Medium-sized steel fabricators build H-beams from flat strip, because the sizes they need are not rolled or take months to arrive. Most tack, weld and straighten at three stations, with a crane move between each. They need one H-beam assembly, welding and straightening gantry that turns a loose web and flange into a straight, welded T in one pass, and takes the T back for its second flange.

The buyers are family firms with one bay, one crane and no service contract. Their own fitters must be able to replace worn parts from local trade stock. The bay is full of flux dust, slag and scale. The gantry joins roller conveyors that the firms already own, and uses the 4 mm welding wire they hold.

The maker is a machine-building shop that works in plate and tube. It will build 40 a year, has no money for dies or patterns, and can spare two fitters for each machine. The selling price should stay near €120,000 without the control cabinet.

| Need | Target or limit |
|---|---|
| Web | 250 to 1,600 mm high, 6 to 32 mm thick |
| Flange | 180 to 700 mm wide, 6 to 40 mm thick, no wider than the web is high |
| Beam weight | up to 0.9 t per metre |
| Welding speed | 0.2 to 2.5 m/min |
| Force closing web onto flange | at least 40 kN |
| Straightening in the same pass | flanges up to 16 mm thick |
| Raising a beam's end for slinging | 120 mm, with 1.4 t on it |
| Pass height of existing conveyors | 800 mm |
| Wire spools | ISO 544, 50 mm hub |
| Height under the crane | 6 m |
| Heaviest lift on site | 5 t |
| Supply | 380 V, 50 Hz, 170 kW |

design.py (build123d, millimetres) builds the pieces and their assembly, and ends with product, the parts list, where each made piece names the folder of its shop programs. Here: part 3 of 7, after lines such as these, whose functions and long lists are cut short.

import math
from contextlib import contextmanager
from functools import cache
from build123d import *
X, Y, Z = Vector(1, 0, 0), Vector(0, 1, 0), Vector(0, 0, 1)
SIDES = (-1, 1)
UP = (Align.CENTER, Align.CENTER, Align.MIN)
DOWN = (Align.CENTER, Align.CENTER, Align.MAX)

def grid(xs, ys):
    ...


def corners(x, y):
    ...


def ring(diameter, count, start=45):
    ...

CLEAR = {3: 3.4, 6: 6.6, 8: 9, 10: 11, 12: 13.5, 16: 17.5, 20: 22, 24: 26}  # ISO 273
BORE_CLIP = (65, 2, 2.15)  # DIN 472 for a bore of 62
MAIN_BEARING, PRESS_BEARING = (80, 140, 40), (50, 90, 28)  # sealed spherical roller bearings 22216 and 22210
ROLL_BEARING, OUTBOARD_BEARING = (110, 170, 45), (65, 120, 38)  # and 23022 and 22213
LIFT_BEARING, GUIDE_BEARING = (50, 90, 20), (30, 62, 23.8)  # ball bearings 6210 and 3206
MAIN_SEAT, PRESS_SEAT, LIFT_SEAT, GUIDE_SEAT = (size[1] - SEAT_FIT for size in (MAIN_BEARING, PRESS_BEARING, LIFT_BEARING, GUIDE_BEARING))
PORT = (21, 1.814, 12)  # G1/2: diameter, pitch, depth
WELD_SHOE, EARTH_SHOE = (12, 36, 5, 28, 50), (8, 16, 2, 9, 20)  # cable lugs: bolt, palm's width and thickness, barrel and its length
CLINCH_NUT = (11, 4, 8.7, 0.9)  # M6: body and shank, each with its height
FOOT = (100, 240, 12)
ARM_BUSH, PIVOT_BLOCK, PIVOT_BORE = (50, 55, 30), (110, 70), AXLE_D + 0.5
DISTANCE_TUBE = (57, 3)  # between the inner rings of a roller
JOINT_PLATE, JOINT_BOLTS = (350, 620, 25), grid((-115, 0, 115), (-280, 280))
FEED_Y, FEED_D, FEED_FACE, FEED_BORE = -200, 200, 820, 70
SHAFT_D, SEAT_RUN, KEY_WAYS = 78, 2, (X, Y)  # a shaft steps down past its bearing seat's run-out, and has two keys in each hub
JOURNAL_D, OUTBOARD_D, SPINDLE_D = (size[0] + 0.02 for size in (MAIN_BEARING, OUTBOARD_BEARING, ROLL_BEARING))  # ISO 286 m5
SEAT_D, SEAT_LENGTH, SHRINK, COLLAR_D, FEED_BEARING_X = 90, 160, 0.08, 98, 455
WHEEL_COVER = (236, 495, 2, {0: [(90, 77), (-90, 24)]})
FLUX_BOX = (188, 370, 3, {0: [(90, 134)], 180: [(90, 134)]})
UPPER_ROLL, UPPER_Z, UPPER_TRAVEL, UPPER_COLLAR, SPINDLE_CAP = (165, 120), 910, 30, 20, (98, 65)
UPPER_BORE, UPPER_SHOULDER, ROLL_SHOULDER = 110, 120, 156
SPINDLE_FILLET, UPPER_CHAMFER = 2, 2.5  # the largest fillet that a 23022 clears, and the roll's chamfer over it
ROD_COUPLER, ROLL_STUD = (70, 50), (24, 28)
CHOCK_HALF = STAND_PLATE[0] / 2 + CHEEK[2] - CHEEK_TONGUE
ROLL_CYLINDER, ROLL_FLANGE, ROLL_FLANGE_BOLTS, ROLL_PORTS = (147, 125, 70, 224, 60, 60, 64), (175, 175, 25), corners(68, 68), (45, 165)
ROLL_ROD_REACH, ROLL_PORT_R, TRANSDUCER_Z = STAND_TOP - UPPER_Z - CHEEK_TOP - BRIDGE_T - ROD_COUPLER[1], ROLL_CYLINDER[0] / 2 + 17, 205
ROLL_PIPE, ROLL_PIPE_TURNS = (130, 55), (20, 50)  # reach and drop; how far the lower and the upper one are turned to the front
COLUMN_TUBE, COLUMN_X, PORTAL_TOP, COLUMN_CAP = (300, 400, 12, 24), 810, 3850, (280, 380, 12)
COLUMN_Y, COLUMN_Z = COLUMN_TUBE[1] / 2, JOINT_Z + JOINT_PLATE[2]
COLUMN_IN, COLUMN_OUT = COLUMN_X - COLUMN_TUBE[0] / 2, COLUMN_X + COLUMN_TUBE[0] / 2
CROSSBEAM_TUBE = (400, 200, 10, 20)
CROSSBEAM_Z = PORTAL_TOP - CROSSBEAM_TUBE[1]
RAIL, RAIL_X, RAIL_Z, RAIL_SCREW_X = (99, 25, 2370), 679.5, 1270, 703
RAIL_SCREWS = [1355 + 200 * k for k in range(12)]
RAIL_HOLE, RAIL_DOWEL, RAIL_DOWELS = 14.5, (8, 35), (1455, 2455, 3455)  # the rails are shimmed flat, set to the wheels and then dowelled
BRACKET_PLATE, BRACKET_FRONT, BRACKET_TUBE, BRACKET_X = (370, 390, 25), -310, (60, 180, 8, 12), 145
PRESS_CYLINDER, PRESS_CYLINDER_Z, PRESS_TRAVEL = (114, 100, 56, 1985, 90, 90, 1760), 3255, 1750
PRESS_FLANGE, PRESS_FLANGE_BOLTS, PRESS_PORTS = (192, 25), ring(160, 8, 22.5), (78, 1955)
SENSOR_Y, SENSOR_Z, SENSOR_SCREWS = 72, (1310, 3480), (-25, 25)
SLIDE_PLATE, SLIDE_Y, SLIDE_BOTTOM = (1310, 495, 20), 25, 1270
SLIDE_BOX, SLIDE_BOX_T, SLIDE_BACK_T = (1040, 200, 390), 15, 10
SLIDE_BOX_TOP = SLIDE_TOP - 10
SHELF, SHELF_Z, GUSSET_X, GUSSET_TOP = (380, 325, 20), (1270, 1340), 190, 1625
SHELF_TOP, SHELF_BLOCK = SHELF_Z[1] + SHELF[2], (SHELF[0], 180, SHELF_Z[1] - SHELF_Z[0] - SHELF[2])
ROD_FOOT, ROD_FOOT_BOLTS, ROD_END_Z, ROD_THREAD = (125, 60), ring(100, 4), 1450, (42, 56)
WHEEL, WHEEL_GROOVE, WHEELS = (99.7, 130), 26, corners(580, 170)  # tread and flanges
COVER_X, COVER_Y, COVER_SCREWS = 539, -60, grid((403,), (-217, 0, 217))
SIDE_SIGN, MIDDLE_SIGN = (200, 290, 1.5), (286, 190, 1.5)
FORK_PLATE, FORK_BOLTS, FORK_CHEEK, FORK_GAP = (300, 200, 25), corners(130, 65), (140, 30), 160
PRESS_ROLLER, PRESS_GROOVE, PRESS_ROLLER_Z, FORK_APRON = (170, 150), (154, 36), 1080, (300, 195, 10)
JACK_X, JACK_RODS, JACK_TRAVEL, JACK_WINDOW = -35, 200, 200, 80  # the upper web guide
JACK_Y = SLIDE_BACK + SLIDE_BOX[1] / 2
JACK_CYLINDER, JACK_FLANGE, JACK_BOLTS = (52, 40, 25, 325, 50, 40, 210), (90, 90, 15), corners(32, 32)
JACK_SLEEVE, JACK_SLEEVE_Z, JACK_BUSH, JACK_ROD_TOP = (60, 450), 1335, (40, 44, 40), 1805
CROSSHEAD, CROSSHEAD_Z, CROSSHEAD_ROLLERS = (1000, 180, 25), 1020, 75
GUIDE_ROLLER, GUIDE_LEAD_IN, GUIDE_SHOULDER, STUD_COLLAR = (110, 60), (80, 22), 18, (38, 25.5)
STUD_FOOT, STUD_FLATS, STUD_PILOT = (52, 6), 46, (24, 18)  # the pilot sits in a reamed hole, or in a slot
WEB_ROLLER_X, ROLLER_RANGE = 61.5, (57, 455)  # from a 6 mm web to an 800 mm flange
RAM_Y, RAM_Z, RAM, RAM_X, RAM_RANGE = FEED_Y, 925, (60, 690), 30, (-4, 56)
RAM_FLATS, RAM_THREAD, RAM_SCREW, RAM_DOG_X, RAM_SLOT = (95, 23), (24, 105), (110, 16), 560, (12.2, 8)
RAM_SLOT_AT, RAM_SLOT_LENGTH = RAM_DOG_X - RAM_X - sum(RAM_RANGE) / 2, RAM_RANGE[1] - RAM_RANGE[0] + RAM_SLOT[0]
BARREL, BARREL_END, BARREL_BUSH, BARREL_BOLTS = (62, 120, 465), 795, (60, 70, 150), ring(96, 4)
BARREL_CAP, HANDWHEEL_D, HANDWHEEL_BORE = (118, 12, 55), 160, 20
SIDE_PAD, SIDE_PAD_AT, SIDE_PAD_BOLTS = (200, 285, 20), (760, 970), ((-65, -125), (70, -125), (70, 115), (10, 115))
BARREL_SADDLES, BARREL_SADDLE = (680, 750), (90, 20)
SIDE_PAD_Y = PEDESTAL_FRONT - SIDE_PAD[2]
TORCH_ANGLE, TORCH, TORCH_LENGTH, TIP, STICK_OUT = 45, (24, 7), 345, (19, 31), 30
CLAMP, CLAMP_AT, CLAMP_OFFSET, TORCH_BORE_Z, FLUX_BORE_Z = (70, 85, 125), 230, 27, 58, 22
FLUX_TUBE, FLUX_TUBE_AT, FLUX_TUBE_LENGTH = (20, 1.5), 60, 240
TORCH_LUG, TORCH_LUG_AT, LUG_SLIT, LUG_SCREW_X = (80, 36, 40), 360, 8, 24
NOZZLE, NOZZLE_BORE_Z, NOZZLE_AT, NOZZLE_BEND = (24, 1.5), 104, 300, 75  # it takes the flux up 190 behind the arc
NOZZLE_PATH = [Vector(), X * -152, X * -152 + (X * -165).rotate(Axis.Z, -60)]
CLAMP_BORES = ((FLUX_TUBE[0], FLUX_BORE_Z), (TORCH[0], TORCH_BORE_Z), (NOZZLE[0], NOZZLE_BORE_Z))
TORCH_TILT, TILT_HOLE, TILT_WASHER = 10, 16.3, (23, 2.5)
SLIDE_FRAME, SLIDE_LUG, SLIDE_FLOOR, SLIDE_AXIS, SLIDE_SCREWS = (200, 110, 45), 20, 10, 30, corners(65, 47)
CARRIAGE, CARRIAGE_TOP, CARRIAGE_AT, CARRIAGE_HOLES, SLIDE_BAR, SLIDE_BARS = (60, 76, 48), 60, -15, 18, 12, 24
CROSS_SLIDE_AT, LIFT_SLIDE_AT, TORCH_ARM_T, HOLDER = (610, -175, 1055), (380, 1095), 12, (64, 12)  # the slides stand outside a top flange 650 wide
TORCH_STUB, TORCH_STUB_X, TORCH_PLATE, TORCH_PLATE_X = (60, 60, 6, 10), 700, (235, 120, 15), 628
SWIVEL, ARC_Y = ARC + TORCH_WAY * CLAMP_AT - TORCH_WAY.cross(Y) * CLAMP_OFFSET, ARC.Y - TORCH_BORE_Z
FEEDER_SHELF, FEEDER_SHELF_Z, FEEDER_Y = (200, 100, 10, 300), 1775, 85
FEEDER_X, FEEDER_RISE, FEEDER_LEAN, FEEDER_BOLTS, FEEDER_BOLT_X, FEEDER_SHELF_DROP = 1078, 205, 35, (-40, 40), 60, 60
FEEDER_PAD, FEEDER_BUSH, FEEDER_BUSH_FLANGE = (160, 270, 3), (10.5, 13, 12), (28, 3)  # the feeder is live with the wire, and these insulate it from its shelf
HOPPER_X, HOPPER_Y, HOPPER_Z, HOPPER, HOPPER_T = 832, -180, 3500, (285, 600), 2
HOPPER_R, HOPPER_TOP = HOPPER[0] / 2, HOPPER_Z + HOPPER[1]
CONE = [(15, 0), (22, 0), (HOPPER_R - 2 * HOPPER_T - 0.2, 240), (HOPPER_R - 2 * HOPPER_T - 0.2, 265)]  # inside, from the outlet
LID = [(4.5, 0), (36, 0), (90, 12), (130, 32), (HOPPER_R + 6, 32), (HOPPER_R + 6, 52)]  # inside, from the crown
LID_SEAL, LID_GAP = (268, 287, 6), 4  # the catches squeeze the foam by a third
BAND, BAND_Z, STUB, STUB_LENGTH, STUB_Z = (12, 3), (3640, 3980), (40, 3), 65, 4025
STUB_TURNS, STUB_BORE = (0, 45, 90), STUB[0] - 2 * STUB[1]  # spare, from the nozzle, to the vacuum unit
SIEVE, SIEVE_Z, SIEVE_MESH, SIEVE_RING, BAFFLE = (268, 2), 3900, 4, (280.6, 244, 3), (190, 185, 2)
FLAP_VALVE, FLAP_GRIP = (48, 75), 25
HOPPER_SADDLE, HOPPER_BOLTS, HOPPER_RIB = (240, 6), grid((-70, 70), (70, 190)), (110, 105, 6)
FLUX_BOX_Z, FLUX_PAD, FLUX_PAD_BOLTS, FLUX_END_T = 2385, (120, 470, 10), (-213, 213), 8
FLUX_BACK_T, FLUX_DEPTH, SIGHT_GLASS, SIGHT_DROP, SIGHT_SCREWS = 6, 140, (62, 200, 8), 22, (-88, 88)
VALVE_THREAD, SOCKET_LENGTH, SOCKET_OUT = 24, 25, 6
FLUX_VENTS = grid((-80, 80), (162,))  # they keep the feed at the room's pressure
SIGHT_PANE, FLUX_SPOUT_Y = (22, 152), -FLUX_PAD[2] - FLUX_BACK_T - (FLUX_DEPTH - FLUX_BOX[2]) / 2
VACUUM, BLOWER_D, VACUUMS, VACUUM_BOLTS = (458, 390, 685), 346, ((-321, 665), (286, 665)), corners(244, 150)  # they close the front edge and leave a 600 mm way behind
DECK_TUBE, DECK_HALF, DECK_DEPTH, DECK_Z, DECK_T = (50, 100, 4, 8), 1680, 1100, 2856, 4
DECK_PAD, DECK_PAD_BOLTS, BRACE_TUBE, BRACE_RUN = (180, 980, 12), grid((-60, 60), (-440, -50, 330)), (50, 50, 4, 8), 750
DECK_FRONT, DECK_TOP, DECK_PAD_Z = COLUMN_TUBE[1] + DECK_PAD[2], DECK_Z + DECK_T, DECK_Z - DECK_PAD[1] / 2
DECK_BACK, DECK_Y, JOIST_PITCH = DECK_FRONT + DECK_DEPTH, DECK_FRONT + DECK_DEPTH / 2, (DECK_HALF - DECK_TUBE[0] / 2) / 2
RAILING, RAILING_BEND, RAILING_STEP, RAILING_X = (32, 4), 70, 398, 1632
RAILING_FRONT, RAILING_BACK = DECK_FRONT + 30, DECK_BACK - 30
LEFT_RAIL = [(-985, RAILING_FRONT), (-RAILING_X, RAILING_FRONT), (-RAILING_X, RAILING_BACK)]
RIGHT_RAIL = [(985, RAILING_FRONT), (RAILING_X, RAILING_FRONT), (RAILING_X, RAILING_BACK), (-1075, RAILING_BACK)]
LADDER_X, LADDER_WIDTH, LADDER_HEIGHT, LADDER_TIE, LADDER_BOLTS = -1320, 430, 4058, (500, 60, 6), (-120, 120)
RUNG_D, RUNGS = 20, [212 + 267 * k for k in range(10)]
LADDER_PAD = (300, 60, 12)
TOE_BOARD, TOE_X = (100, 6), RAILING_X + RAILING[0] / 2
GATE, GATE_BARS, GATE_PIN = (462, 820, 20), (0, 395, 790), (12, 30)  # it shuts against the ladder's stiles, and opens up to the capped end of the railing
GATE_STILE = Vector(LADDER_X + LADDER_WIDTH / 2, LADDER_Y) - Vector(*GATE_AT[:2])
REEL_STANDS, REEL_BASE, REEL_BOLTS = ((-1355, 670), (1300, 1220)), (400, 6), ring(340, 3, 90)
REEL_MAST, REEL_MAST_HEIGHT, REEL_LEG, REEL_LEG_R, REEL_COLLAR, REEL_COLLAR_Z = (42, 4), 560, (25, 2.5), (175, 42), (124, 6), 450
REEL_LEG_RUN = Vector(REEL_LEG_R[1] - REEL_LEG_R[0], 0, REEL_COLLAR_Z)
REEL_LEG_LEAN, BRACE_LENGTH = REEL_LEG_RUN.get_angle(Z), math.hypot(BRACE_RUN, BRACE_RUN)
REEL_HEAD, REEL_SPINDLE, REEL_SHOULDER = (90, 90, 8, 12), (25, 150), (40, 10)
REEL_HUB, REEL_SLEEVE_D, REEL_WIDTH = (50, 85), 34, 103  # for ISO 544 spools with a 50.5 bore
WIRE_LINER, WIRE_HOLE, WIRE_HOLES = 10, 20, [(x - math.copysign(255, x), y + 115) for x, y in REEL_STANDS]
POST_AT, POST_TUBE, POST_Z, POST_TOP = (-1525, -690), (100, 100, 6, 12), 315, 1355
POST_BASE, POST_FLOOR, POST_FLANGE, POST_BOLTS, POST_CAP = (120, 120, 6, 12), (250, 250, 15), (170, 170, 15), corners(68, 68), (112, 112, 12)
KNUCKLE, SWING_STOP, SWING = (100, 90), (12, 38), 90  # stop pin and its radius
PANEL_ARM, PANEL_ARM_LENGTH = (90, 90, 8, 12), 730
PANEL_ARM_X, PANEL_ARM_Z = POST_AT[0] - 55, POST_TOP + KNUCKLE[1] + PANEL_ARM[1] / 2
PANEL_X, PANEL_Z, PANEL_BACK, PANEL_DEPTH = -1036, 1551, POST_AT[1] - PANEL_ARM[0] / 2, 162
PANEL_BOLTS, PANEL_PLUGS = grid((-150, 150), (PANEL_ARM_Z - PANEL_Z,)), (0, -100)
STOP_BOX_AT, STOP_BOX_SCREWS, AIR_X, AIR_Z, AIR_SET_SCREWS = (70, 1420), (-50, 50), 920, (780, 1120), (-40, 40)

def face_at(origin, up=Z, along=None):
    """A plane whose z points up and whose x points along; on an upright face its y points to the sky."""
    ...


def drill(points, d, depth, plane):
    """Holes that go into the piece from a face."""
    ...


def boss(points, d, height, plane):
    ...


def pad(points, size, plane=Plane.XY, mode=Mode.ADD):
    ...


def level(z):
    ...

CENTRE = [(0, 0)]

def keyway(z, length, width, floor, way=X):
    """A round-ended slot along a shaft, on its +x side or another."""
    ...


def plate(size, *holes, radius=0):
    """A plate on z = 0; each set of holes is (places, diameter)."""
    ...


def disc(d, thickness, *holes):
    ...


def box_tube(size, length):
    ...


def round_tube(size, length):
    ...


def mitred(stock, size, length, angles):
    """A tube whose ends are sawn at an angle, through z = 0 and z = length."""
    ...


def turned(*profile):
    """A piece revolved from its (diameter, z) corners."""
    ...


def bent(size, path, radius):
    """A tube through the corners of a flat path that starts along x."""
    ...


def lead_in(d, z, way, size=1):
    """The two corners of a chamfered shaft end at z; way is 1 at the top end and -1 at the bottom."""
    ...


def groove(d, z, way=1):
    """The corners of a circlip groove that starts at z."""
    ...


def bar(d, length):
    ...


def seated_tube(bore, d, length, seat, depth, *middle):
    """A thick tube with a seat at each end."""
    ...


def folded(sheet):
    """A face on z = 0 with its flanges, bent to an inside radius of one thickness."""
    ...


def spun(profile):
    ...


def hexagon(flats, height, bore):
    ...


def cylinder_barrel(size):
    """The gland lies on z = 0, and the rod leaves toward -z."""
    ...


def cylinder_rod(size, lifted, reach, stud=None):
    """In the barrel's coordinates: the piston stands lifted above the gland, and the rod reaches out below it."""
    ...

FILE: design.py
def make_roll_spindle():
    """z runs outward from the middle of the stand. It bends as it turns, so its collar has a fillet on each side."""
    collar, inner, outer = -CHOCK_HALF - UPPER_COLLAR, -CHOCK_HALF + ROLL_BEARING[2] + SEAT_RUN, CHOCK_HALF - MAIN_BEARING[2]
    with BuildPart() as spindle:
        add(turned((0, collar - UPPER_ROLL[1]), *lead_in(UPPER_BORE + SHRINK, collar - UPPER_ROLL[1], -1), (UPPER_BORE + SHRINK, collar), (UPPER_SHOULDER, collar),
                   (UPPER_SHOULDER, -CHOCK_HALF), (SPINDLE_D, -CHOCK_HALF), (SPINDLE_D, inner), (COLLAR_D, inner + 40), *lead_in(COLLAR_D, outer, 1),
                   (JOURNAL_D, outer), *lead_in(JOURNAL_D, CHOCK_HALF, 1), (0, CHOCK_HALF)))
        rims = spindle.edges().filter_by(GeomType.CIRCLE).filter_by_position(Axis.Z, collar - 1, 1 - CHOCK_HALF)
        fillet(rims.sort_by(SortBy.RADIUS)[:2], SPINDLE_FILLET)
        drill(CENTRE, 16, 35, level(CHOCK_HALF))
    return spindle.part


def make_upper_roll():
    (d, face), bore, edge = UPPER_ROLL, UPPER_BORE, UPPER_CHAMFER
    return turned((bore, edge), (bore + 2 * edge, 0), (d - 24, 0), (d - 8, 10), (d, 30), (d, face - 30), (d - 8, face - 10), (d - 24, face),
                  (bore + 2 * edge, face), (bore, face - edge))


def make_spindle_cap():
    d, length = SPINDLE_CAP
    return turned((CLEAR[16], 0), *lead_in(d, 0, -1), *lead_in(d, length, 1, 5), (28, length), (28, length - 20), (CLEAR[16], length - 20))


def make_roll_barrel():
    outside, _, rod, length = ROLL_CYLINDER[:4]
    with BuildPart() as barrel:
        add(cylinder_barrel(ROLL_CYLINDER))
        add(plate(ROLL_FLANGE, (CENTRE, rod + 0.1), (ROLL_FLANGE_BOLTS, CLEAR[16]), radius=15))
        with Locations((0, 0, length - 40)):
            add(round_tube((outside + 2, 2.5), 3), mode=Mode.SUBTRACT)  # seam of the end cap
        ports = face_at((0, ROLL_PORT_R, 0), Y)
        boss(grid((0,), ROLL_PORTS), 30, 25, ports.offset(-25))
        drill(grid((0,), ROLL_PORTS), PORT[0], PORT[2] + 4, ports)
        boss([(0, TRANSDUCER_Z)], 16, 25, ports.offset(-25))  # plug of the position transducer
    return barrel.part


def make_roll_rod():
    return cylinder_rod(ROLL_CYLINDER, UPPER_TRAVEL + 2, ROLL_ROD_REACH, ROLL_STUD)


def make_rod_coupler():
    """Its spherical seat passes the thrust on, and no side load or moment back to the rod."""
    with BuildPart() as coupler:
        add(bar(*ROD_COUPLER))
        boss(CENTRE, *ROLL_STUD, level(-ROLL_STUD[1]))
        drill(CENTRE, ROLL_STUD[0], ROLL_STUD[1] + 2, level(ROD_COUPLER[1]))
    return coupler.part


def make_roll_pipe():
    """A hose's steel end: it leaves the port along z and bends toward +x."""
    reach, drop = ROLL_PIPE
    with BuildPart() as pipe:
        with BuildLine() as path:
            FilletPolyline((0, 0, 0), (0, 0, reach), (drop, 0, reach), radius=25)
        with BuildSketch():
            Circle(8)
        sweep(path=path.wire())
        boss(CENTRE, PORT[0], PORT[2], level(-PORT[2]))
        add(hexagon(27, 30, 10))
        boss(CENTRE, 22, 25, face_at((drop, 0, reach), -X))  # ferrule
    return pipe.part


# ---------------------------------------------------------------- portal

def column(s):
    """The column on side s; its z is the height above its flange."""
    half, deep = COLUMN_TUBE[0] / 2, COLUMN_TUBE[2] + 1
    front = face_at((-s * COLUMN_X, -COLUMN_Y, -COLUMN_Z), -Y)
    with BuildPart() as part:
        add(box_tube(COLUMN_TUBE, PORTAL_TOP - COLUMN_Z))
        drill(grid((s * RAIL_SCREW_X,), RAIL_SCREWS), 12, deep, front)
        drill(grid((s * RAIL_SCREW_X,), RAIL_DOWELS), RAIL_DOWEL[0], deep, front)
        drill([(s * HOPPER_X + 40, FLUX_BOX_Z + z) for z in FLUX_PAD_BOLTS], 10, deep, front)
        drill(DECK_PAD_BOLTS, 12, deep, face_at((s * (JOIST_PITCH - COLUMN_X), COLUMN_Y, DECK_PAD_Z - COLUMN_Z), Y))
        drill(grid(FEEDER_BOLTS, (FEEDER_SHELF_Z - FEEDER_SHELF_DROP,)), 12, deep, face_at((s * half, FEEDER_Y - COLUMN_Y, -COLUMN_Z), X * s))
        if s > 0:
            drill([(0, z + v) for z in SENSOR_Z for v in SENSOR_SCREWS], 6, deep, face_at((-half, SENSOR_Y - COLUMN_Y, -COLUMN_Z), -X))
            drill(grid((0,), STOP_BOX_SCREWS), 6, deep, face_at((half, STOP_BOX_AT[0] - COLUMN_Y, STOP_BOX_AT[1] - COLUMN_Z), X))
    return part.part


def make_left_column():
    return column(-1)


def make_right_column():
    return column(1)


def make_column_flange():
    return plate(JOINT_PLATE, (JOINT_BOLTS, CLEAR[20]), (CENTRE, 160), radius=10)


def make_column_cap():
    return plate(COLUMN_CAP, ([(HOPPER_X - COLUMN_X + x, y - COLUMN_Y) for x, y in HOPPER_BOLTS], 12), radius=14)


def make_crossbeam():
    with BuildPart() as beam:
        add(box_tube(CROSSBEAM_TUBE, 2 * COLUMN_IN))
        drill(grid((0,), (-JACK_RODS, 0, JACK_RODS)), JACK_WINDOW, CROSSBEAM_TUBE[2] + 1,
              face_at((JACK_Y - COLUMN_Y, -CROSSBEAM_TUBE[1] / 2, COLUMN_IN + JACK_X), -Y))  # the upper guide's cylinder and rods rise into these
    return beam.part

def make_bracket_plate():
    with BuildPart() as part:
        pad([(0, BRACKET_FRONT - FEED_Y + BRACKET_PLATE[1] / 2)], BRACKET_PLATE)
        Hole(PRESS_CYLINDER[0] / 2 + 0.5)
        drill(PRESS_FLANGE_BOLTS, 12, BRACKET_PLATE[2], level(BRACKET_PLATE[2]))
    return part.part


def make_bracket_cheek():
    return box_tube(BRACKET_TUBE, -BRACKET_FRONT - 10)


def make_slide_rail():
    with BuildPart() as rail:
        Box(*RAIL, align=UP)
        for heights, d in ((RAIL_SCREWS, RAIL_HOLE), (RAIL_DOWELS, RAIL_DOWEL[0])):
            drill(grid((RAIL_SCREW_X - RAIL_X,), heights), d, RAIL[1], face_at((0, -RAIL[1] / 2, -RAIL_Z), -Y))
    return rail.part


def make_press_barrel():
    outside, _, _, length = PRESS_CYLINDER[:4]
    with BuildPart() as barrel:
        add(cylinder_barrel(PRESS_CYLINDER))
        with Locations((0, 0, CROSSBEAM_Z - BRACKET_PLATE[2] - PRESS_FLANGE[1] - PRESS_CYLINDER_Z)):
            add(disc(*PRESS_FLANGE, (CENTRE, outside - 2), (PRESS_FLANGE_BOLTS, CLEAR[12])))
        with Locations((0, 0, 25), (0, 0, 715), (0, 0, length - 55)):
            add(round_tube((outside + 2, 2), 4), mode=Mode.SUBTRACT)  # seams
        with Locations(face_at((0, 0, length + 26), Y)):
            Torus(30, 7)  # lifting eye
        valve = face_at((0, outside / 2 - 5, PRESS_PORTS[0]), Y)  # the rod side's oil leaves only through this counterbalance valve
        pad(CENTRE, (60, 90, 55), valve)
        boss(CENTRE, 30, 85, valve)
        drill(grid((0,), PRESS_PORTS), PORT[0], PORT[2] + 4, face_at((outside / 2, 0, 0), X))
    return barrel.part


def make_press_rod():
    return cylinder_rod(PRESS_CYLINDER, 5, PRESS_CYLINDER_Z - ROD_END_Z, ROD_THREAD)


def make_rod_foot():
    with BuildPart() as foot:
        add(disc(*ROD_FOOT, (ROD_FOOT_BOLTS, CLEAR[12])))
        boss(CENTRE, 76, ROD_END_Z - SHELF_TOP, Plane.XY)
        drill(CENTRE, ROD_THREAD[0], ROD_THREAD[1] + 6, level(ROD_END_Z - SHELF_TOP))
    return foot.part


def make_port_elbow():
    with BuildPart() as elbow:
        boss(CENTRE, PORT[0], PORT[2] + 80, level(-PORT[2]))
        add(hexagon(27, 14, 10))
        boss(CENTRE, 24, 62, face_at((-12, 0, 75), X))
    return elbow.part


def make_slide_sensor():
    return plate((40, 70, 32), (grid((0,), SENSOR_SCREWS), CLEAR[6]), radius=4)


# ---------------------------------------------------------------- press slide and guides

def make_slide_plate():
    return plate(SLIDE_PLATE, (WHEELS, STUD_PILOT[0]), ([(s * x, z) for s in SIDES for x, z in COVER_SCREWS], 8), radius=5)


def make_slide_deck():
    return plate((*SLIDE_BOX[:2], SLIDE_BOX_T), (grid((JACK_X - JACK_RODS, JACK_X + JACK_RODS), (0,)), JACK_SLEEVE[0] + 0.4),
                 ([(JACK_X, 0)], 32), ([(JACK_X + x, y) for x, y in JACK_BOLTS], 10))


def make_slide_end():
    return plate((SLIDE_BOX[1], SLIDE_BOX[2] - 2 * SLIDE_BOX_T, SLIDE_BOX_T))


def make_slide_back():
    return plate((SLIDE_BOX[0] - 16, SLIDE_BOX[2] - 16, SLIDE_BACK_T), (CENTRE, 160), radius=5)


def make_shelf_plate():
    with BuildPart() as shelf:
        pad([(0, SLIDE_Y - FEED_Y - SHELF[1] / 2)], SHELF)
        drill(ROD_FOOT_BOLTS, 12, SHELF[2], level(SHELF[2]))
        drill(FORK_BOLTS, CLEAR[16], SHELF[2], level(SHELF[2]))
    return shelf.part


def make_shelf_block():
    return plate(SHELF_BLOCK, (FORK_BOLTS, CLEAR[16]), (ROD_FOOT_BOLTS, CLEAR[12]))


def make_shelf_gusset():
    rise, nose = GUSSET_TOP - SLIDE_BOTTOM, SHELF_TOP - SLIDE_BOTTOM
    with BuildPart() as gusset:
        with BuildSketch():
            Polygon((0, 0), (0, rise), (-25, rise), (-SHELF[1], nose), (-SHELF[1], 0), align=None)
        extrude(amount=SHELF[2])
    return gusset.part


def make_wheel_cover():
    with BuildPart() as cover:
        add(folded(WHEEL_COVER))
        drill([(COVER_X - x, z) for x, z in COVER_SCREWS], CLEAR[8], WHEEL_COVER[2], level(SLIDE_Y - COVER_Y))
    return cover.part


def make_side_sign():
    return plate(SIDE_SIGN, radius=4)


def make_middle_sign():
    return plate(MIDDLE_SIGN, radius=4)


def make_fork_plate():
    return plate(FORK_PLATE, (FORK_BOLTS, 16))


def make_fork_cheek():
    rise = SLIDE_BOTTOM - FORK_PLATE[2] - PRESS_ROLLER_Z
    with BuildPart() as cheek:
        with BuildSketch() as outline:
            with Locations((0, rise)):
                Rectangle(FORK_CHEEK[0], rise + 55, align=(Align.CENTER, Align.MAX))
            chamfer(outline.vertices().group_by(Axis.Y)[0], 45)
            Circle(PRESS_BEARING[0] / 2 + 0.1, mode=Mode.SUBTRACT)
        extrude(amount=FORK_CHEEK[1])
    return cheek.part


def make_fork_apron():
    return plate(FORK_APRON, radius=5)


def make_press_roller():
    (d, face), (floor, width) = PRESS_ROLLER, PRESS_GROOVE
    a, b = (face - width) / 2, (face + width) / 2
    return seated_tube(78, d, face, PRESS_SEAT, PRESS_BEARING[2], (d, a), (floor, a), (floor, b), (d, b))


def make_press_distance_tube():
    return round_tube(DISTANCE_TUBE, PRESS_ROLLER[1] - 2 * PRESS_BEARING[2])


def make_press_spacer():
    return disc(62, (FORK_GAP - PRESS_ROLLER[1]) / 2, (CENTRE, PRESS_BEARING[0] + 0.5))


def make_press_pin():
    d, grip = PRESS_BEARING[0], FORK_GAP + 2 * FORK_CHEEK[1] + 0.5
    return turned((0, -10), *lead_in(62, -10, -1), (62, 0), (d, 0), *groove(d, grip), *lead_in(d, grip + 8, 1), (0, grip + 8))


def make_roller_stud():
    (collar, height), (d, _, width), (pilot, depth) = STUD_COLLAR, GUIDE_BEARING, STUD_PILOT
    with BuildPart() as stud:
        add(turned((0, -depth), *lead_in(pilot - 0.04, -depth, -1), (pilot - 0.04, 0), (STUD_FOOT[0], 0), STUD_FOOT, (collar, STUD_FOOT[1]), (collar, height),
                   (d, height), *groove(d, height + width), *lead_in(d, height + width + 6, 1), (0, height + width + 6)))
        pad([(s * (STUD_FLATS + 10) / 2, 0) for s in SIDES], (10, *STUD_FOOT), mode=Mode.SUBTRACT)  # for a spanner
        drill(CENTRE, 16, 38, face_at((0, 0, -depth), -Z))
    return stud.part


def roller_bore():
    """From the top down: circlip groove, bearing seat and shoulder."""
    seat, width = GUIDE_SEAT, GUIDE_BEARING[2]
    top, clip = GUIDE_ROLLER[1], GUIDE_SHOULDER + width
    return [(seat + 2, top), (seat, top - 1), (seat, clip + BORE_CLIP[2]), (BORE_CLIP[0], clip + BORE_CLIP[2]), (BORE_CLIP[0], clip), (seat, clip),
            (seat, GUIDE_SHOULDER), (seat - 8, GUIDE_SHOULDER), (seat - 8, 0)]


def make_guide_roller():
    """Its cone gathers a plate that stands up to 15 mm aside."""
    d, face = GUIDE_ROLLER
    return turned(*lead_in(d, 0, -1, 2), (d, face - GUIDE_LEAD_IN[1]), (GUIDE_LEAD_IN[0], face), *roller_bore())


def make_slide_wheel():
    (tread, d), face = WHEEL, GUIDE_ROLLER[1]
    a, b = (face - WHEEL_GROOVE) / 2, (face + WHEEL_GROOVE) / 2
    return turned(*lead_in(d, 0, -1, 2), (d, a), (tread, a), (tread, b), (d, b), *lead_in(d, face, 1, 2), *roller_bore())


def make_guide_sleeve():
    return seated_tube(JACK_BUSH[0] + 1, *JACK_SLEEVE, *JACK_BUSH[1:])


def make_guide_rod():
    with BuildPart() as rod:
        add(bar(JACK_BUSH[0], JACK_ROD_TOP - CROSSHEAD_Z - CROSSHEAD[2]))
        drill(CENTRE, 16, 35, face_at((0, 0, 0), -Z))
    return rod.part


def make_crosshead():
    """Its origin lies under the cylinder. The slots set the rollers to the web of a T, or to the edges of an H's top flange."""
    top = level(CROSSHEAD[2])
    with BuildPart() as head:
        with BuildSketch():
            with Locations((-JACK_X, CROSSHEAD_ROLLERS / 2)):
                RectangleRounded(*CROSSHEAD[:2], 30)
            with Locations(*[(s * sum(ROLLER_RANGE) / 2 - JACK_X, CROSSHEAD_ROLLERS) for s in SIDES]):
                SlotCenterToCenter(ROLLER_RANGE[1] - ROLLER_RANGE[0], STUD_PILOT[0] + 0.2, mode=Mode.SUBTRACT)
        extrude(amount=CROSSHEAD[2])
        drill(grid((-JACK_RODS, JACK_RODS), (0,)), CLEAR[16], CROSSHEAD[2], top)
        drill(CENTRE, 16, CROSSHEAD[2], top)
    return head.part


def make_guide_barrel():
    with BuildPart() as barrel:
        add(cylinder_barrel(JACK_CYLINDER))
        add(plate(JACK_FLANGE, (CENTRE, JACK_CYLINDER[2] + 0.1), (JACK_BOLTS, CLEAR[10]), radius=8))
        pad([(0, 48)], (30, 66, 30), face_at((21, 0, 0), X))  # pilot check valve with both ports
    return barrel.part


def make_guide_piston_rod():
    return cylinder_rod(JACK_CYLINDER, 5, SLIDE_BOX_TOP - CROSSHEAD_Z - CROSSHEAD[2], (16, 22))


def make_side_pad():
    return plate(SIDE_PAD, (SIDE_PAD_BOLTS, CLEAR[12]), radius=8)


def make_barrel_saddle():
    drop = SIDE_PAD_Y - RAM_Y
    with BuildPart() as saddle:
        with BuildSketch():
            with Locations((0, -drop)):
                Rectangle(BARREL_SADDLE[0], drop - 0.4 * BARREL[1], align=(Align.CENTER, Align.MIN))
            Circle(BARREL[1] / 2, mode=Mode.SUBTRACT)
        extrude(amount=BARREL_SADDLE[1])
    return saddle.part


def make_ram_barrel():
    """z runs inward from the handwheel's end."""
    bore, d, length = BARREL
    _, seat, depth = BARREL_BUSH
    with BuildPart() as barrel:
        add(turned((bore, 0), *lead_in(d, 0, -1), *lead_in(d, length, 1, 2), (seat + 2, length), (seat, length - 1), (seat, length - depth), (bore, length - depth)))
        drill(BARREL_BOLTS, 8, 20, face_at((0, 0, 0), -Z))
        drill(CENTRE, 12, 35, face_at((d / 2, 0, BARREL_END - RAM_DOG_X), X))
    return barrel.part


def make_ram():
    """z runs outward from the roller's end, and +x is its top."""
    d, length = RAM
    with BuildPart() as ram:
        add(bar(d, length))
        pad([(-d / 2, 0), (RAM_FLATS[1] + d / 2, 0)], (d, d, RAM_FLATS[0]), mode=Mode.SUBTRACT)
        drill(CENTRE, STUD_PILOT[0], d, face_at((0, 0, WEB_ROLLER_X - RAM_X), -X))
        drill(CENTRE, *RAM_THREAD, level(length))
        keyway(RAM_SLOT_AT, RAM_SLOT_LENGTH, RAM_SLOT[0], d / 2 - RAM_SLOT[1])
    return ram.part


def make_ram_screw():
    """Its collar bears on the barrel's cap at z = 0."""
    d, journal, (end, relief) = RAM_THREAD[0], HANDWHEEL_BORE - 0.06, RAM_SCREW
    return turned((0, -end), *lead_in(d, -end, -1, 2), (d, -relief), (d - 4.4, -relief), (d - 4.4, -10), (42, -10), (42, 0), (journal, 0),
                  *lead_in(journal, BARREL_CAP[2] + 35, 1), (0, BARREL_CAP[2] + 35))


def make_barrel_cap():
    d, flange, length = BARREL_CAP
    with BuildPart() as cap:
        add(turned((HANDWHEEL_BORE, 0.5), (HANDWHEEL_BORE + 1, 0), (d, 0), *lead_in(d, flange, 1), (76, flange), (46, length), (HANDWHEEL_BORE, length)))
        drill(BARREL_BOLTS, CLEAR[8], flange, level(flange))
    return cap.part


def make_handwheel():
    rim = HANDWHEEL_D / 2 - 9
    with BuildPart() as wheel:
        add(turned((HANDWHEEL_BORE, 0), (40, 0), (40, 20), (2 * rim, 46), (2 * rim, 55), (40, 31), (40, 36), (HANDWHEEL_BORE, 36)))
        with BuildSketch():
            Circle(rim - 11)
            Circle(23, mode=Mode.SUBTRACT)
            with PolarLocations(rim / 2, 3, 60):
                Rectangle(rim, 14, mode=Mode.SUBTRACT)
        extrude(amount=60, mode=Mode.SUBTRACT)  # between the spokes
        with BuildSketch(Plane.XZ):
            with Locations((rim, 50)):
                RectangleRounded(18, 20, 7)
        revolve(axis=Axis.Z)
        boss([(-rim, 0)], 12, 75, level(50))  # crank handle
        drill(CENTRE, 8, 12, face_at((20, 0, 12), X))
    return wheel.part


# ---------------------------------------------------------------- torches

def make_torch_stub():
    return box_tube(TORCH_STUB, SIDE_PAD_Y - CROSS_SLIDE_AT[1] - TORCH_PLATE[2])


def make_torch_plate():
    return plate(TORCH_PLATE, ([(x + CROSS_SLIDE_AT[0] - TORCH_PLATE_X, y) for x, y in SLIDE_SCREWS], 6), radius=5)


def make_slide_frame():
    length, width, height = SLIDE_FRAME
    end = face_at((length / 2, 0, SLIDE_AXIS), X)
    with BuildPart() as frame:
        add(plate((length, width, SLIDE_FLOOR), (SLIDE_SCREWS, CLEAR[6])))
        pad([(s * (length - SLIDE_LUG) / 2, 0) for s in SIDES], (SLIDE_LUG, CARRIAGE[1], height))
        drill(grid((-SLIDE_BARS, SLIDE_BARS), (0,)), SLIDE_BAR - 0.03, length, end)
        drill(CENTRE, 12.2, length, end)
    return frame.part


def make_slide_carriage():
    end = face_at((CARRIAGE[0] / 2, 0, SLIDE_AXIS), X)
    with BuildPart() as carriage:
        pad(CENTRE, CARRIAGE, level(CARRIAGE_TOP - CARRIAGE[2]))
        drill(grid((-SLIDE_BARS, SLIDE_BARS), (0,)), SLIDE_BAR + 0.05, CARRIAGE[0], end)
        drill(CENTRE, 12, CARRIAGE[0], end)
        drill(grid((-CARRIAGE_HOLES, CARRIAGE_HOLES), (0,)), 10, 20, level(CARRIAGE_TOP))
    return carriage.part


def make_slide_bar():
    return bar(SLIDE_BAR, SLIDE_FRAME[0])


def make_slide_screw():
    with BuildPart() as rod:
        Cylinder(6, SLIDE_FRAME[0] + 35, align=DOWN)
    return rod.part


def make_slide_knob():
    with BuildPart() as knob:
        with BuildSketch(level(20)):
            Circle(27.5)
            with PolarLocations(32, 7):
                Circle(9, mode=Mode.SUBTRACT)
        extrude(amount=20)
        Cylinder(13, 20, align=UP)
        drill(CENTRE, 12, 22, face_at((0, 0, 0), -Z))
        drill(CENTRE, 6, 10, face_at((13, 0, 10), X))
    return knob.part


def make_torch_arm():
    """Its origin lies on the cross slide's carriage, and -x points to the web."""
    head = (LIFT_SLIDE_AT[0] - CROSS_SLIDE_AT[0] - CARRIAGE_AT, LIFT_SLIDE_AT[1] - CROSS_SLIDE_AT[2])
    with BuildPart() as arm:
        with BuildSketch():
            with Locations((head[0] / 2, 0)):
                RectangleRounded(80 - head[0], 70, 6)
            with Locations(head):
                RectangleRounded(120, 170, 6)
        extrude(amount=TORCH_ARM_T)
        drill(grid((-CARRIAGE_HOLES, CARRIAGE_HOLES), (0,)), CLEAR[10], TORCH_ARM_T, level(TORCH_ARM_T))
        drill(SLIDE_SCREWS, 6, TORCH_ARM_T, face_at((*head, TORCH_ARM_T), Z, Y))
    return arm.part


def make_torch_holder():
    """It reaches from the lift slide's carriage in under the top flange, and its origin lies on the swivel."""
    carriage = Vector(LIFT_SLIDE_AT[0] - SWIVEL.X, LIFT_SLIDE_AT[1] + CARRIAGE_AT - SWIVEL.Z)
    width, thickness = HOLDER
    with BuildPart() as holder:
        with BuildSketch():
            SlotCenterPoint(carriage / 2, carriage, width)
        extrude(amount=thickness)
        drill(grid((0,), (-CARRIAGE_HOLES, 0)), 10, thickness, level(thickness))
        drill(grid((0,), (-CARRIAGE_HOLES, CARRIAGE_HOLES)), CLEAR[10], thickness, face_at(carriage + Z * thickness))
    return holder.part


def make_torch_clamp():
    """It insulates the torch. It swivels about z, between the ends of the holes that take the stop stud."""
    length, width, height = CLAMP
    with BuildPart() as clamp:
        pad([(0, 30 - width / 2)], CLAMP)
        Hole(10.2 / 2)
        for d, z in CLAMP_BORES:
            drill(CENTRE, d + 0.1, length, face_at((length / 2, -CLAMP_OFFSET, z), X))
            drill(CENTRE, 8, width - 30 - CLAMP_OFFSET, face_at((0, 30 - width, z), -Y))
        drill(ring(2 * CARRIAGE_HOLES, 4)[:2], TILT_HOLE, 12, level(12))
    return clamp.part


def make_torch():
    with BuildPart() as torch:
        add(round_tube(TORCH, TORCH_LENGTH))
        drill(CENTRE, 12, 22, face_at((0, 0, 0), -Z))
    return torch.part


def make_contact_tip():
    """For 4 mm wire; its shoulder lies on z = 0 and its thread points to +z."""
    d, length = TIP
    return turned((4.3, -length), (10, -length), (d, -14), (d, 0), (9.4, 0), (9.4, 3), (12, 3), *lead_in(12, 14, 1, 1.2), (4.3, 14))


def make_torch_lug():
    """A slit clamp that grips the torch all round."""
    length, width, height = TORCH_LUG
    with BuildPart() as lug:
        add(plate(TORCH_LUG, (CENTRE, TORCH[0])))
        pad([(length / 4, 0)], (length / 2, LUG_SLIT, height), mode=Mode.SUBTRACT)
        drill(CENTRE, WELD_SHOE[0], length / 2, face_at((-length / 2, 0, height / 2), -X))
        for s, d in zip(SIDES, (CLEAR[8], 8)):
            drill(CENTRE, d, width / 2, face_at((LUG_SCREW_X, s * width / 2, height / 2), Y * s))
    return lug.part


def make_suction_nozzle():
    return bent(NOZZLE, NOZZLE_PATH, NOZZLE_BEND)


def make_flux_tube():
    return round_tube(FLUX_TUBE, FLUX_TUBE_LENGTH)


def feeder_head(s):
    """The face of the feed head on side s, in the feeder's coordinates; the wire runs along its x."""
    return face_at((0, -150, FEEDER_RISE), -Y, X.rotate(Axis.Y, -s * FEEDER_LEAN))


def wire_feeder(s):
    head = feeder_head(s)
    with BuildPart() as feeder:
        add(plate((150, 260, 10), (grid((-s * FEEDER_BOLT_X,), FEEDER_BOLTS), CLEAR[12]), radius=8))
        with BuildSketch(Plane.XZ.offset(100)):
            Polygon(*[(s * x, z) for x, z in ((-30, 5), (30, 5), (30, 60), (100, 60), (100, 200), (60, 245), (45, 225), (75, 190), (75, 85), (-30, 85))], align=None)
        extrude(amount=25, dir=-Y)  # swan-neck holder
        pad(CENTRE, (150, 150, 50), head.offset(-50))
        boss(CENTRE, 90, 210, head.offset(-260))  # gearmotor
        boss([(0, 28), (s * 52, 22), (s * 52, -22)], 34, 16, head)  # pressure and straightening rolls
        pad([(-s * 25, 60)], (100, 16, 20), head)  # pressure arm
        with Locations(head):
            with Locations(Location((-s * 105, 0, -12), (0, 90, 0)), Location((s * 95, 0, -12), (0, 90, 0))):
                Cylinder(11, 70)  # wire guides
        drill([(0, -16)], 16.1, 40, head)
    return feeder.part


def make_feed_roll():
    return turned((0, -38), (16, -38), (16, 1), (44, 1), (44, 6), (40, 8), (44, 10), (44, 16), (20, 16), (20, 24), (0, 24))


def make_feeder_pad():
    return plate(FEEDER_PAD, (grid((-FEEDER_BOLT_X,), FEEDER_BOLTS), CLEAR[12]))


def make_feeder_bush():
    (bore, d, length), (flange, thickness) = FEEDER_BUSH, FEEDER_BUSH_FLANGE
    return turned((bore, -length), (d, -length), (d, 0), (flange, 0), (flange, thickness), (bore, thickness))


def make_feeder_shelf():
    """An angle: x runs out from the column and y down it."""
    wide, high, wall, length = FEEDER_SHELF
    with BuildPart() as shelf:
        with BuildSketch():
            Rectangle(wide, wall, align=Align.MIN)
            Rectangle(wall, high, align=Align.MIN)
        extrude(amount=length / 2, both=True)
        drill(grid((0,), FEEDER_BOLTS), CLEAR[12], wall, face_at((wall, FEEDER_SHELF_DROP, 0), X))
        drill(grid((0,), FEEDER_BOLTS), 10, wall, face_at((FEEDER_X - FEEDER_BOLT_X - COLUMN_OUT, 0, 0), -Y))
    return shelf.part


# ---------------------------------------------------------------- flux system

def make_hopper_shell():
    with BuildPart() as shell:
        add(round_tube((HOPPER[0], HOPPER_T), HOPPER[1]))
        for way in (X.rotate(Axis.Z, turn) for turn in STUB_TURNS):
            drill(CENTRE, STUB[0] + 0.3, 10, face_at(way * HOPPER_R + Z * (STUB_Z - HOPPER_Z), way))
    return shell.part


def make_hopper_cone():
    return spun(CONE)


def make_hopper_lid():
    return spun(LID)


def make_hopper_band():
    return round_tube((HOPPER[0] + 2 * BAND[1] + 0.2, BAND[1]), BAND[0])


def make_hose_stub():
    return round_tube(STUB, STUB_LENGTH)


def make_sieve_ring():
    return disc(SIEVE_RING[0], SIEVE_RING[2], (CENTRE, SIEVE_RING[1]))


def make_slag_sieve():
    reach = SIEVE_RING[1] / 2 - 4
    with BuildPart() as sieve:
        with BuildSketch():
            Circle(SIEVE[0] / 2)
            for y in range(-108, 109, 2 * SIEVE_MESH):
                with Locations((0, y)):
                    Rectangle(2 * math.sqrt(reach ** 2 - y ** 2), SIEVE_MESH, mode=Mode.SUBTRACT)
        extrude(amount=SIEVE[1])
    return sieve.part


def make_hopper_baffle():
    """The air goes round it from inlet to outlet and drops its flux. It is also the sieve's handle."""
    return plate(BAFFLE, radius=4)


def make_flap_valve():
    """The hopper's vacuum shuts it while the flux box feeds the seam; each time the vacuum unit vents, the flux's weight opens it. Drawn open."""
    d, length = FLAP_VALVE
    with BuildPart() as valve:
        add(turned((STUB[0] - 0.5, 0), (d, 0), (d, length - 15), (STUB[0], length), (32, length), (32, FLAP_GRIP), (STUB[0] - 0.5, FLAP_GRIP)))
        for z in (6, 44):  # hose clamps
            with Locations((0, 0, z)):
                add(round_tube((d + 3, 2), 12))
            boss(CENTRE, 10, 24, face_at((-12, -d / 2 - 5, z + 6), X))
    return valve.part


def make_lid_knob():
    return turned((8, 0), (44, 0), (44, 8), (18, 24), (0, 24), (0, 18), (8, 18))


def make_catch_base():
    """It stands on the shell, with its origin at the rim."""
    with BuildPart() as base:
        pad([(0, -68)], (18, 54, 10))
    return base.part


def make_catch_lever():
    """Its hook lies on the lid."""
    lid = LID_GAP + HOPPER_T
    with BuildPart() as lever:
        with BuildSketch(Plane.YZ):
            Polygon((-95, 10), (lid, 10), (lid, -8), (lid + 4, -8), (lid + 4, 15), (-80, 18), align=None)
        extrude(amount=9, both=True)
    return lever.part


def make_stub_plug():
    return turned((0, -20), (STUB_BORE - 1, -20), (STUB_BORE + 1, -16), (STUB_BORE + 1, 0), (STUB[0], 0), *lead_in(STUB[0], 3, 1), (0, 3))


def make_hopper_saddle():
    with BuildPart() as part:
        with BuildSketch():
            with Locations((0, 95)):
                Rectangle(HOPPER_SADDLE[0], 310, align=(Align.CENTER, Align.MIN))
            Circle(HOPPER_R, mode=Mode.SUBTRACT)
        extrude(amount=HOPPER_SADDLE[1])
        drill([(x, y - HOPPER_Y) for x, y in HOPPER_BOLTS], CLEAR[12], HOPPER_SADDLE[1], level(HOPPER_SADDLE[1]))
    return part.part


def make_hopper_rib():
    with BuildPart() as rib:
        with BuildSketch():
            Polygon((0, 0), (HOPPER_RIB[0], 0), (HOPPER_RIB[0], 15), (15, HOPPER_RIB[1]), (0, HOPPER_RIB[1]), align=None)
        extrude(amount=HOPPER_RIB[2] / 2, both=True)
    return rib.part


def make_flux_box():
    with BuildPart() as box:
        add(folded(FLUX_BOX))
        with BuildSketch():
            with Locations((0, -SIGHT_DROP)):
                SlotOverall(150, 20, rotation=90)
        extrude(amount=FLUX_BOX[2], mode=Mode.SUBTRACT)
        drill([(0, y - SIGHT_DROP) for y in SIGHT_SCREWS], CLINCH_NUT[2], FLUX_BOX[2], level(FLUX_BOX[2]))
    return box.part


def make_flux_box_end():
    return plate((FLUX_BOX[0] + 2 * FLUX_BOX[2] - 0.4, FLUX_DEPTH - FLUX_BOX[2], FLUX_END_T), (CENTRE, STUB_BORE), radius=4)


def make_flux_box_back():
    return plate((FLUX_BOX[0] + 4 * FLUX_BOX[2], FLUX_BOX[1], FLUX_BACK_T), (FLUX_VENTS, 8))


def make_flux_pad():
    return plate(FLUX_PAD, (grid((40,), FLUX_PAD_BOLTS), CLEAR[10]), radius=8)


def make_sight_frame():
    with BuildPart() as frame:
        add(plate(SIGHT_GLASS, (grid((0,), SIGHT_SCREWS), CLEAR[6]), radius=6))
        pad(CENTRE, (*SIGHT_PANE, SIGHT_GLASS[2]), mode=Mode.SUBTRACT)
    return frame.part


def make_valve_socket():
    return disc(STUB_BORE - 0.3, SOCKET_LENGTH, (CENTRE, VALVE_THREAD))


def make_flux_valve():
    return turned((16, -VALVE_THREAD), (VALVE_THREAD, -VALVE_THREAD), (VALVE_THREAD, 0), (42, 0), (42, 50), (25, 56), (25, 75), (16, 75))


def make_vacuum_unit():
    width, depth, height = VACUUM
    with BuildPart() as unit:
        add(plate(VACUUM, radius=8))
        add(plate((width + 60, depth - 20, 4), (VACUUM_BOLTS, CLEAR[8])))
        with Locations((0, 0, height)):
            add(turned((0, 0), (BLOWER_D, 0), (BLOWER_D, 110), (BLOWER_D - 10, 112), (BLOWER_D - 10, 120), (BLOWER_D, 122), (BLOWER_D, 290), (320, 320), (0, 320)))  # blower
        with BuildLine() as pipe:
            FilletPolyline((0, -150, height + 150), (0, -depth / 2 - 35, height + 150), (0, -depth / 2 - 35, height - 110), radius=60)
        with BuildSketch(face_at((0, -150, height + 150), -Y)):
            Circle(30)
        sweep(path=pipe.wire())
        boss([(0, -depth / 2 - 35)], 16, 90, level(height - 195))
        boss([(0, height - 235)], 105, 50, face_at((0, -depth / 2, 0), -Y))  # gauge case
        pad([(0, 330)], (380, 520, 6), face_at((0, depth / 2, 0), Y))  # filter door
        pad(grid((depth / 2 - 40,), (190, 400)), (30, 70, 16), face_at((width / 2, 0, 0), X))  # its catches
        boss([(0, height + 45)], 30, 45, face_at((0, -depth / 2 - 35, 0), -Y))  # relief cock
        boss([(0, height + 55)], 70, 35, face_at((0, BLOWER_D / 2 - 8, 0), Y))  # timed vent valve
    return unit.part


# ---------------------------------------------------------------- platform

def make_deck_beam():
    return box_tube(DECK_TUBE, 2 * DECK_HALF)


def make_ladder_pad():
    return plate(LADDER_PAD, (grid(LADDER_BOLTS, (0,)), 8), radius=5)


def make_deck_joist():
    return box_tube(DECK_TUBE, DECK_DEPTH - 2 * DECK_TUBE[0])


def make_deck_noggin():
    return box_tube(DECK_TUBE, JOIST_PITCH - DECK_TUBE[0])


def deck_plate(s):
    """Its origin is the middle of that half of the platform."""
    holes = [(x + u - s * DECK_HALF / 2, y + v - DECK_Y) for (x, y), bolts in ((VACUUMS[s > 0], VACUUM_BOLTS), (REEL_STANDS[s > 0], REEL_BOLTS)) for u, v in bolts]
    return plate((DECK_HALF - 8, DECK_DEPTH - 16, DECK_T), (holes, CLEAR[8]), ([(x - s * DECK_HALF / 2, y - DECK_Y) for x, y in WIRE_HOLES if s * x > 0], WIRE_HOLE))


def make_left_deck():
    return deck_plate(-1)


def make_right_deck():
    return deck_plate(1)


def make_deck_pad():
    return plate(DECK_PAD, (DECK_PAD_BOLTS, CLEAR[12]), radius=8)


def make_deck_brace():
    return mitred(box_tube, BRACE_TUBE, BRACE_LENGTH, (45, -45))

def make_left_handrail():
    return bent(RAILING, LEFT_RAIL, RAILING_BEND)


def make_right_handrail():
    return bent(RAILING, RIGHT_RAIL, RAILING_BEND)


def make_railing_cap():
    return disc(RAILING[0] - 3, 3)


def rail_post(notches):
    """It is notched to the rails that cross at these heights, and ends 6 short of their middles."""
    start = 6 if 0 in notches else 0
    with BuildPart() as post:
        with Locations((0, 0, start)):
            add(round_tube(RAILING, RAILING_STEP - 6 - start))
        drill(grid((0,), notches), RAILING[0], RAILING[0] + 2, face_at((RAILING[0] / 2 + 1, 0, 0), X))
    return post.part


def make_lower_post():
    return rail_post((RAILING_STEP,))


def make_upper_post():
    return rail_post((0, RAILING_STEP))


def make_ladder_stile():
    with BuildPart() as stile:
        add(round_tube(RAILING, LADDER_HEIGHT))
        drill(grid((0,), RUNGS), RUNG_D + 0.2, 9, face_at((RAILING[0] / 2, 0, -FOOT[2]), X))
    return stile.part


def make_ladder_rung():
    return disc(RUNG_D, LADDER_WIDTH - 16)


def make_ladder_tie():
    return plate(LADDER_TIE, (grid(LADDER_BOLTS, (0,)), CLEAR[8]), radius=5)


def make_front_toe_board():
    return plate((2 * (TOE_X + TOE_BOARD[1]), *TOE_BOARD))


def make_side_toe_board():
    return plate((RAILING_BACK - RAILING_FRONT + RAILING[0], *TOE_BOARD))


def make_back_toe_board():
    return plate((TOE_X + TOE_BOARD[1] - RIGHT_RAIL[-1][0], *TOE_BOARD))


def make_gate_hinge():
    """A lug with a pin for one end of the gate's post; +x points to the ladder's stile, which it is welded to."""
    with BuildPart() as hinge:
        with BuildSketch():
            with Locations((4, 0)):
                Rectangle(28, GATE[2])
            with Locations((GATE_STILE.length, 0)):
                Circle(RAILING[0] / 2, mode=Mode.SUBTRACT)
        extrude(amount=-10)
        boss(CENTRE, *GATE_PIN, Plane.XY)
    return hinge.part


def make_ladder_gate():
    """It turns about z, and its bars point to -x."""
    reach, height, thickness = GATE
    with BuildPart() as gate:
        Cylinder(thickness / 2, height, align=UP)
        for z in GATE_BARS:
            pad([(-reach / 2, 0)], (reach, thickness, 30), level(z))
        pad([(thickness / 2 - reach, 0)], (thickness, thickness, height))
        drill(CENTRE, GATE_PIN[0] + 0.2, height, level(height))
    return gate.part


def make_reel_base():
    return disc(*REEL_BASE, (REEL_BOLTS, CLEAR[8]), (CENTRE, 10))


def make_reel_mast():
    return round_tube(REEL_MAST, REEL_MAST_HEIGHT)


def make_reel_leg():
    return mitred(round_tube, REEL_LEG, REEL_LEG_RUN.length, [-REEL_LEG_LEAN] * 2)


def make_reel_collar():
    return disc(*REEL_COLLAR, (CENTRE, REEL_MAST[0] + 0.4))


def make_reel_head():
    with BuildPart() as head:
        add(box_tube(REEL_HEAD, REEL_HEAD[0]))
        drill(CENTRE, 25, REEL_HEAD[0], face_at((REEL_HEAD[0] / 2, 0, REEL_HEAD[0] / 2), X))
    return head.part


def make_reel_spindle():
    (d, length), (collar, shoulder) = REEL_SPINDLE, REEL_SHOULDER
    with BuildPart() as spindle:
        add(turned((0, -REEL_HEAD[0] - 8), *lead_in(24.8, -REEL_HEAD[0] - 8, -1), (24.8, 0), (collar, 0), (collar, shoulder), (d - 0.1, shoulder),
                   *lead_in(d - 0.1, shoulder + length - 1, 1), (0, shoulder + length - 1)))
        drill(CENTRE, 12, 28, level(shoulder + length - 1))
    return spindle.part


def make_reel_hub_sleeve():
    """The standing part of the hub, with the drag brake's discs at its ends."""
    d, length = REEL_SPINDLE
    end = [(d, 0), (44, 0), (44, 3), (REEL_SLEEVE_D, 3)]
    return turned(*end, *[(x, length - z) for x, z in end[::-1]])


def make_reel_hub():
    """The spool sits between its flange and its ring nut, which insulate it."""
    (d, flange), bore, end = REEL_HUB, REEL_SLEEVE_D + 0.2, REEL_SPINDLE[1] - 3
    return turned((bore, 3), (flange, 3), (flange, 13), (d, 13), (d, 13 + REEL_WIDTH), (flange - 10, 13 + REEL_WIDTH), (flange - 10, end - 10), (d, end - 10), (d, end), (bore, end))


# ---------------------------------------------------------------- operator's station and supply

def make_post_floor():
    return plate(POST_FLOOR, (corners(98, 98), CLEAR[16]), radius=10)


def make_post_base():
    return box_tube(POST_BASE, POST_Z - POST_FLANGE[2] - POST_FLOOR[2])


def make_post_seat():
    return plate(POST_FLANGE, (POST_BOLTS, 12), (CENTRE, 60), radius=8)


def make_post_flange():
    return plate(POST_FLANGE, (POST_BOLTS, CLEAR[12]), (CENTRE, 60), radius=8)


def make_post():
    return box_tube(POST_TUBE, POST_TOP - POST_CAP[2] - POST_Z - POST_FLANGE[2])


def make_post_cap():
    with BuildPart() as cap:
        add(plate(POST_CAP, (CENTRE, 36), radius=12))
        with BuildSketch():
            with BuildLine(mode=Mode.PRIVATE):
                track = CenterArc((0, 0), SWING_STOP[1], -SWING, SWING)
            SlotArc(track.edge(), SWING_STOP[0] + 0.6)
        extrude(amount=POST_CAP[2], mode=Mode.SUBTRACT)
    return cap.part


def make_swing_pin():
    return turned((0, -22), *lead_in(35.8, -22, -1), (35.8, 0), (ARM_BUSH[0], 0), *lead_in(ARM_BUSH[0], KNUCKLE[1] - 22, 1), (0, KNUCKLE[1] - 22))


def make_knuckle():
    d, height = KNUCKLE
    seat, depth = ARM_BUSH[1], 2 * ARM_BUSH[2] + 1
    with BuildPart() as knuckle:
        add(turned((seat, 1), (seat + 2, 0), *lead_in(d, 0, -1), *lead_in(d, height, 1), (seat - 3, height), (seat - 3, depth), (seat, depth)))
        drill([(SWING_STOP[1], 0)], SWING_STOP[0], 22, face_at((0, 0, 0), -Z))
    return knuckle.part


def make_panel_arm():
    with BuildPart() as arm:
        add(box_tube(PANEL_ARM, PANEL_ARM_LENGTH))
        drill([(0, PANEL_X + x - PANEL_ARM_X) for x, _ in PANEL_BOLTS], 8, PANEL_ARM[2] + 1, face_at((-PANEL_ARM[0] / 2, 0, 0), -X))
    return arm.part


def make_arm_cap():
    return plate((PANEL_ARM[0] - 6, PANEL_ARM[1] - 6, 4), radius=9)
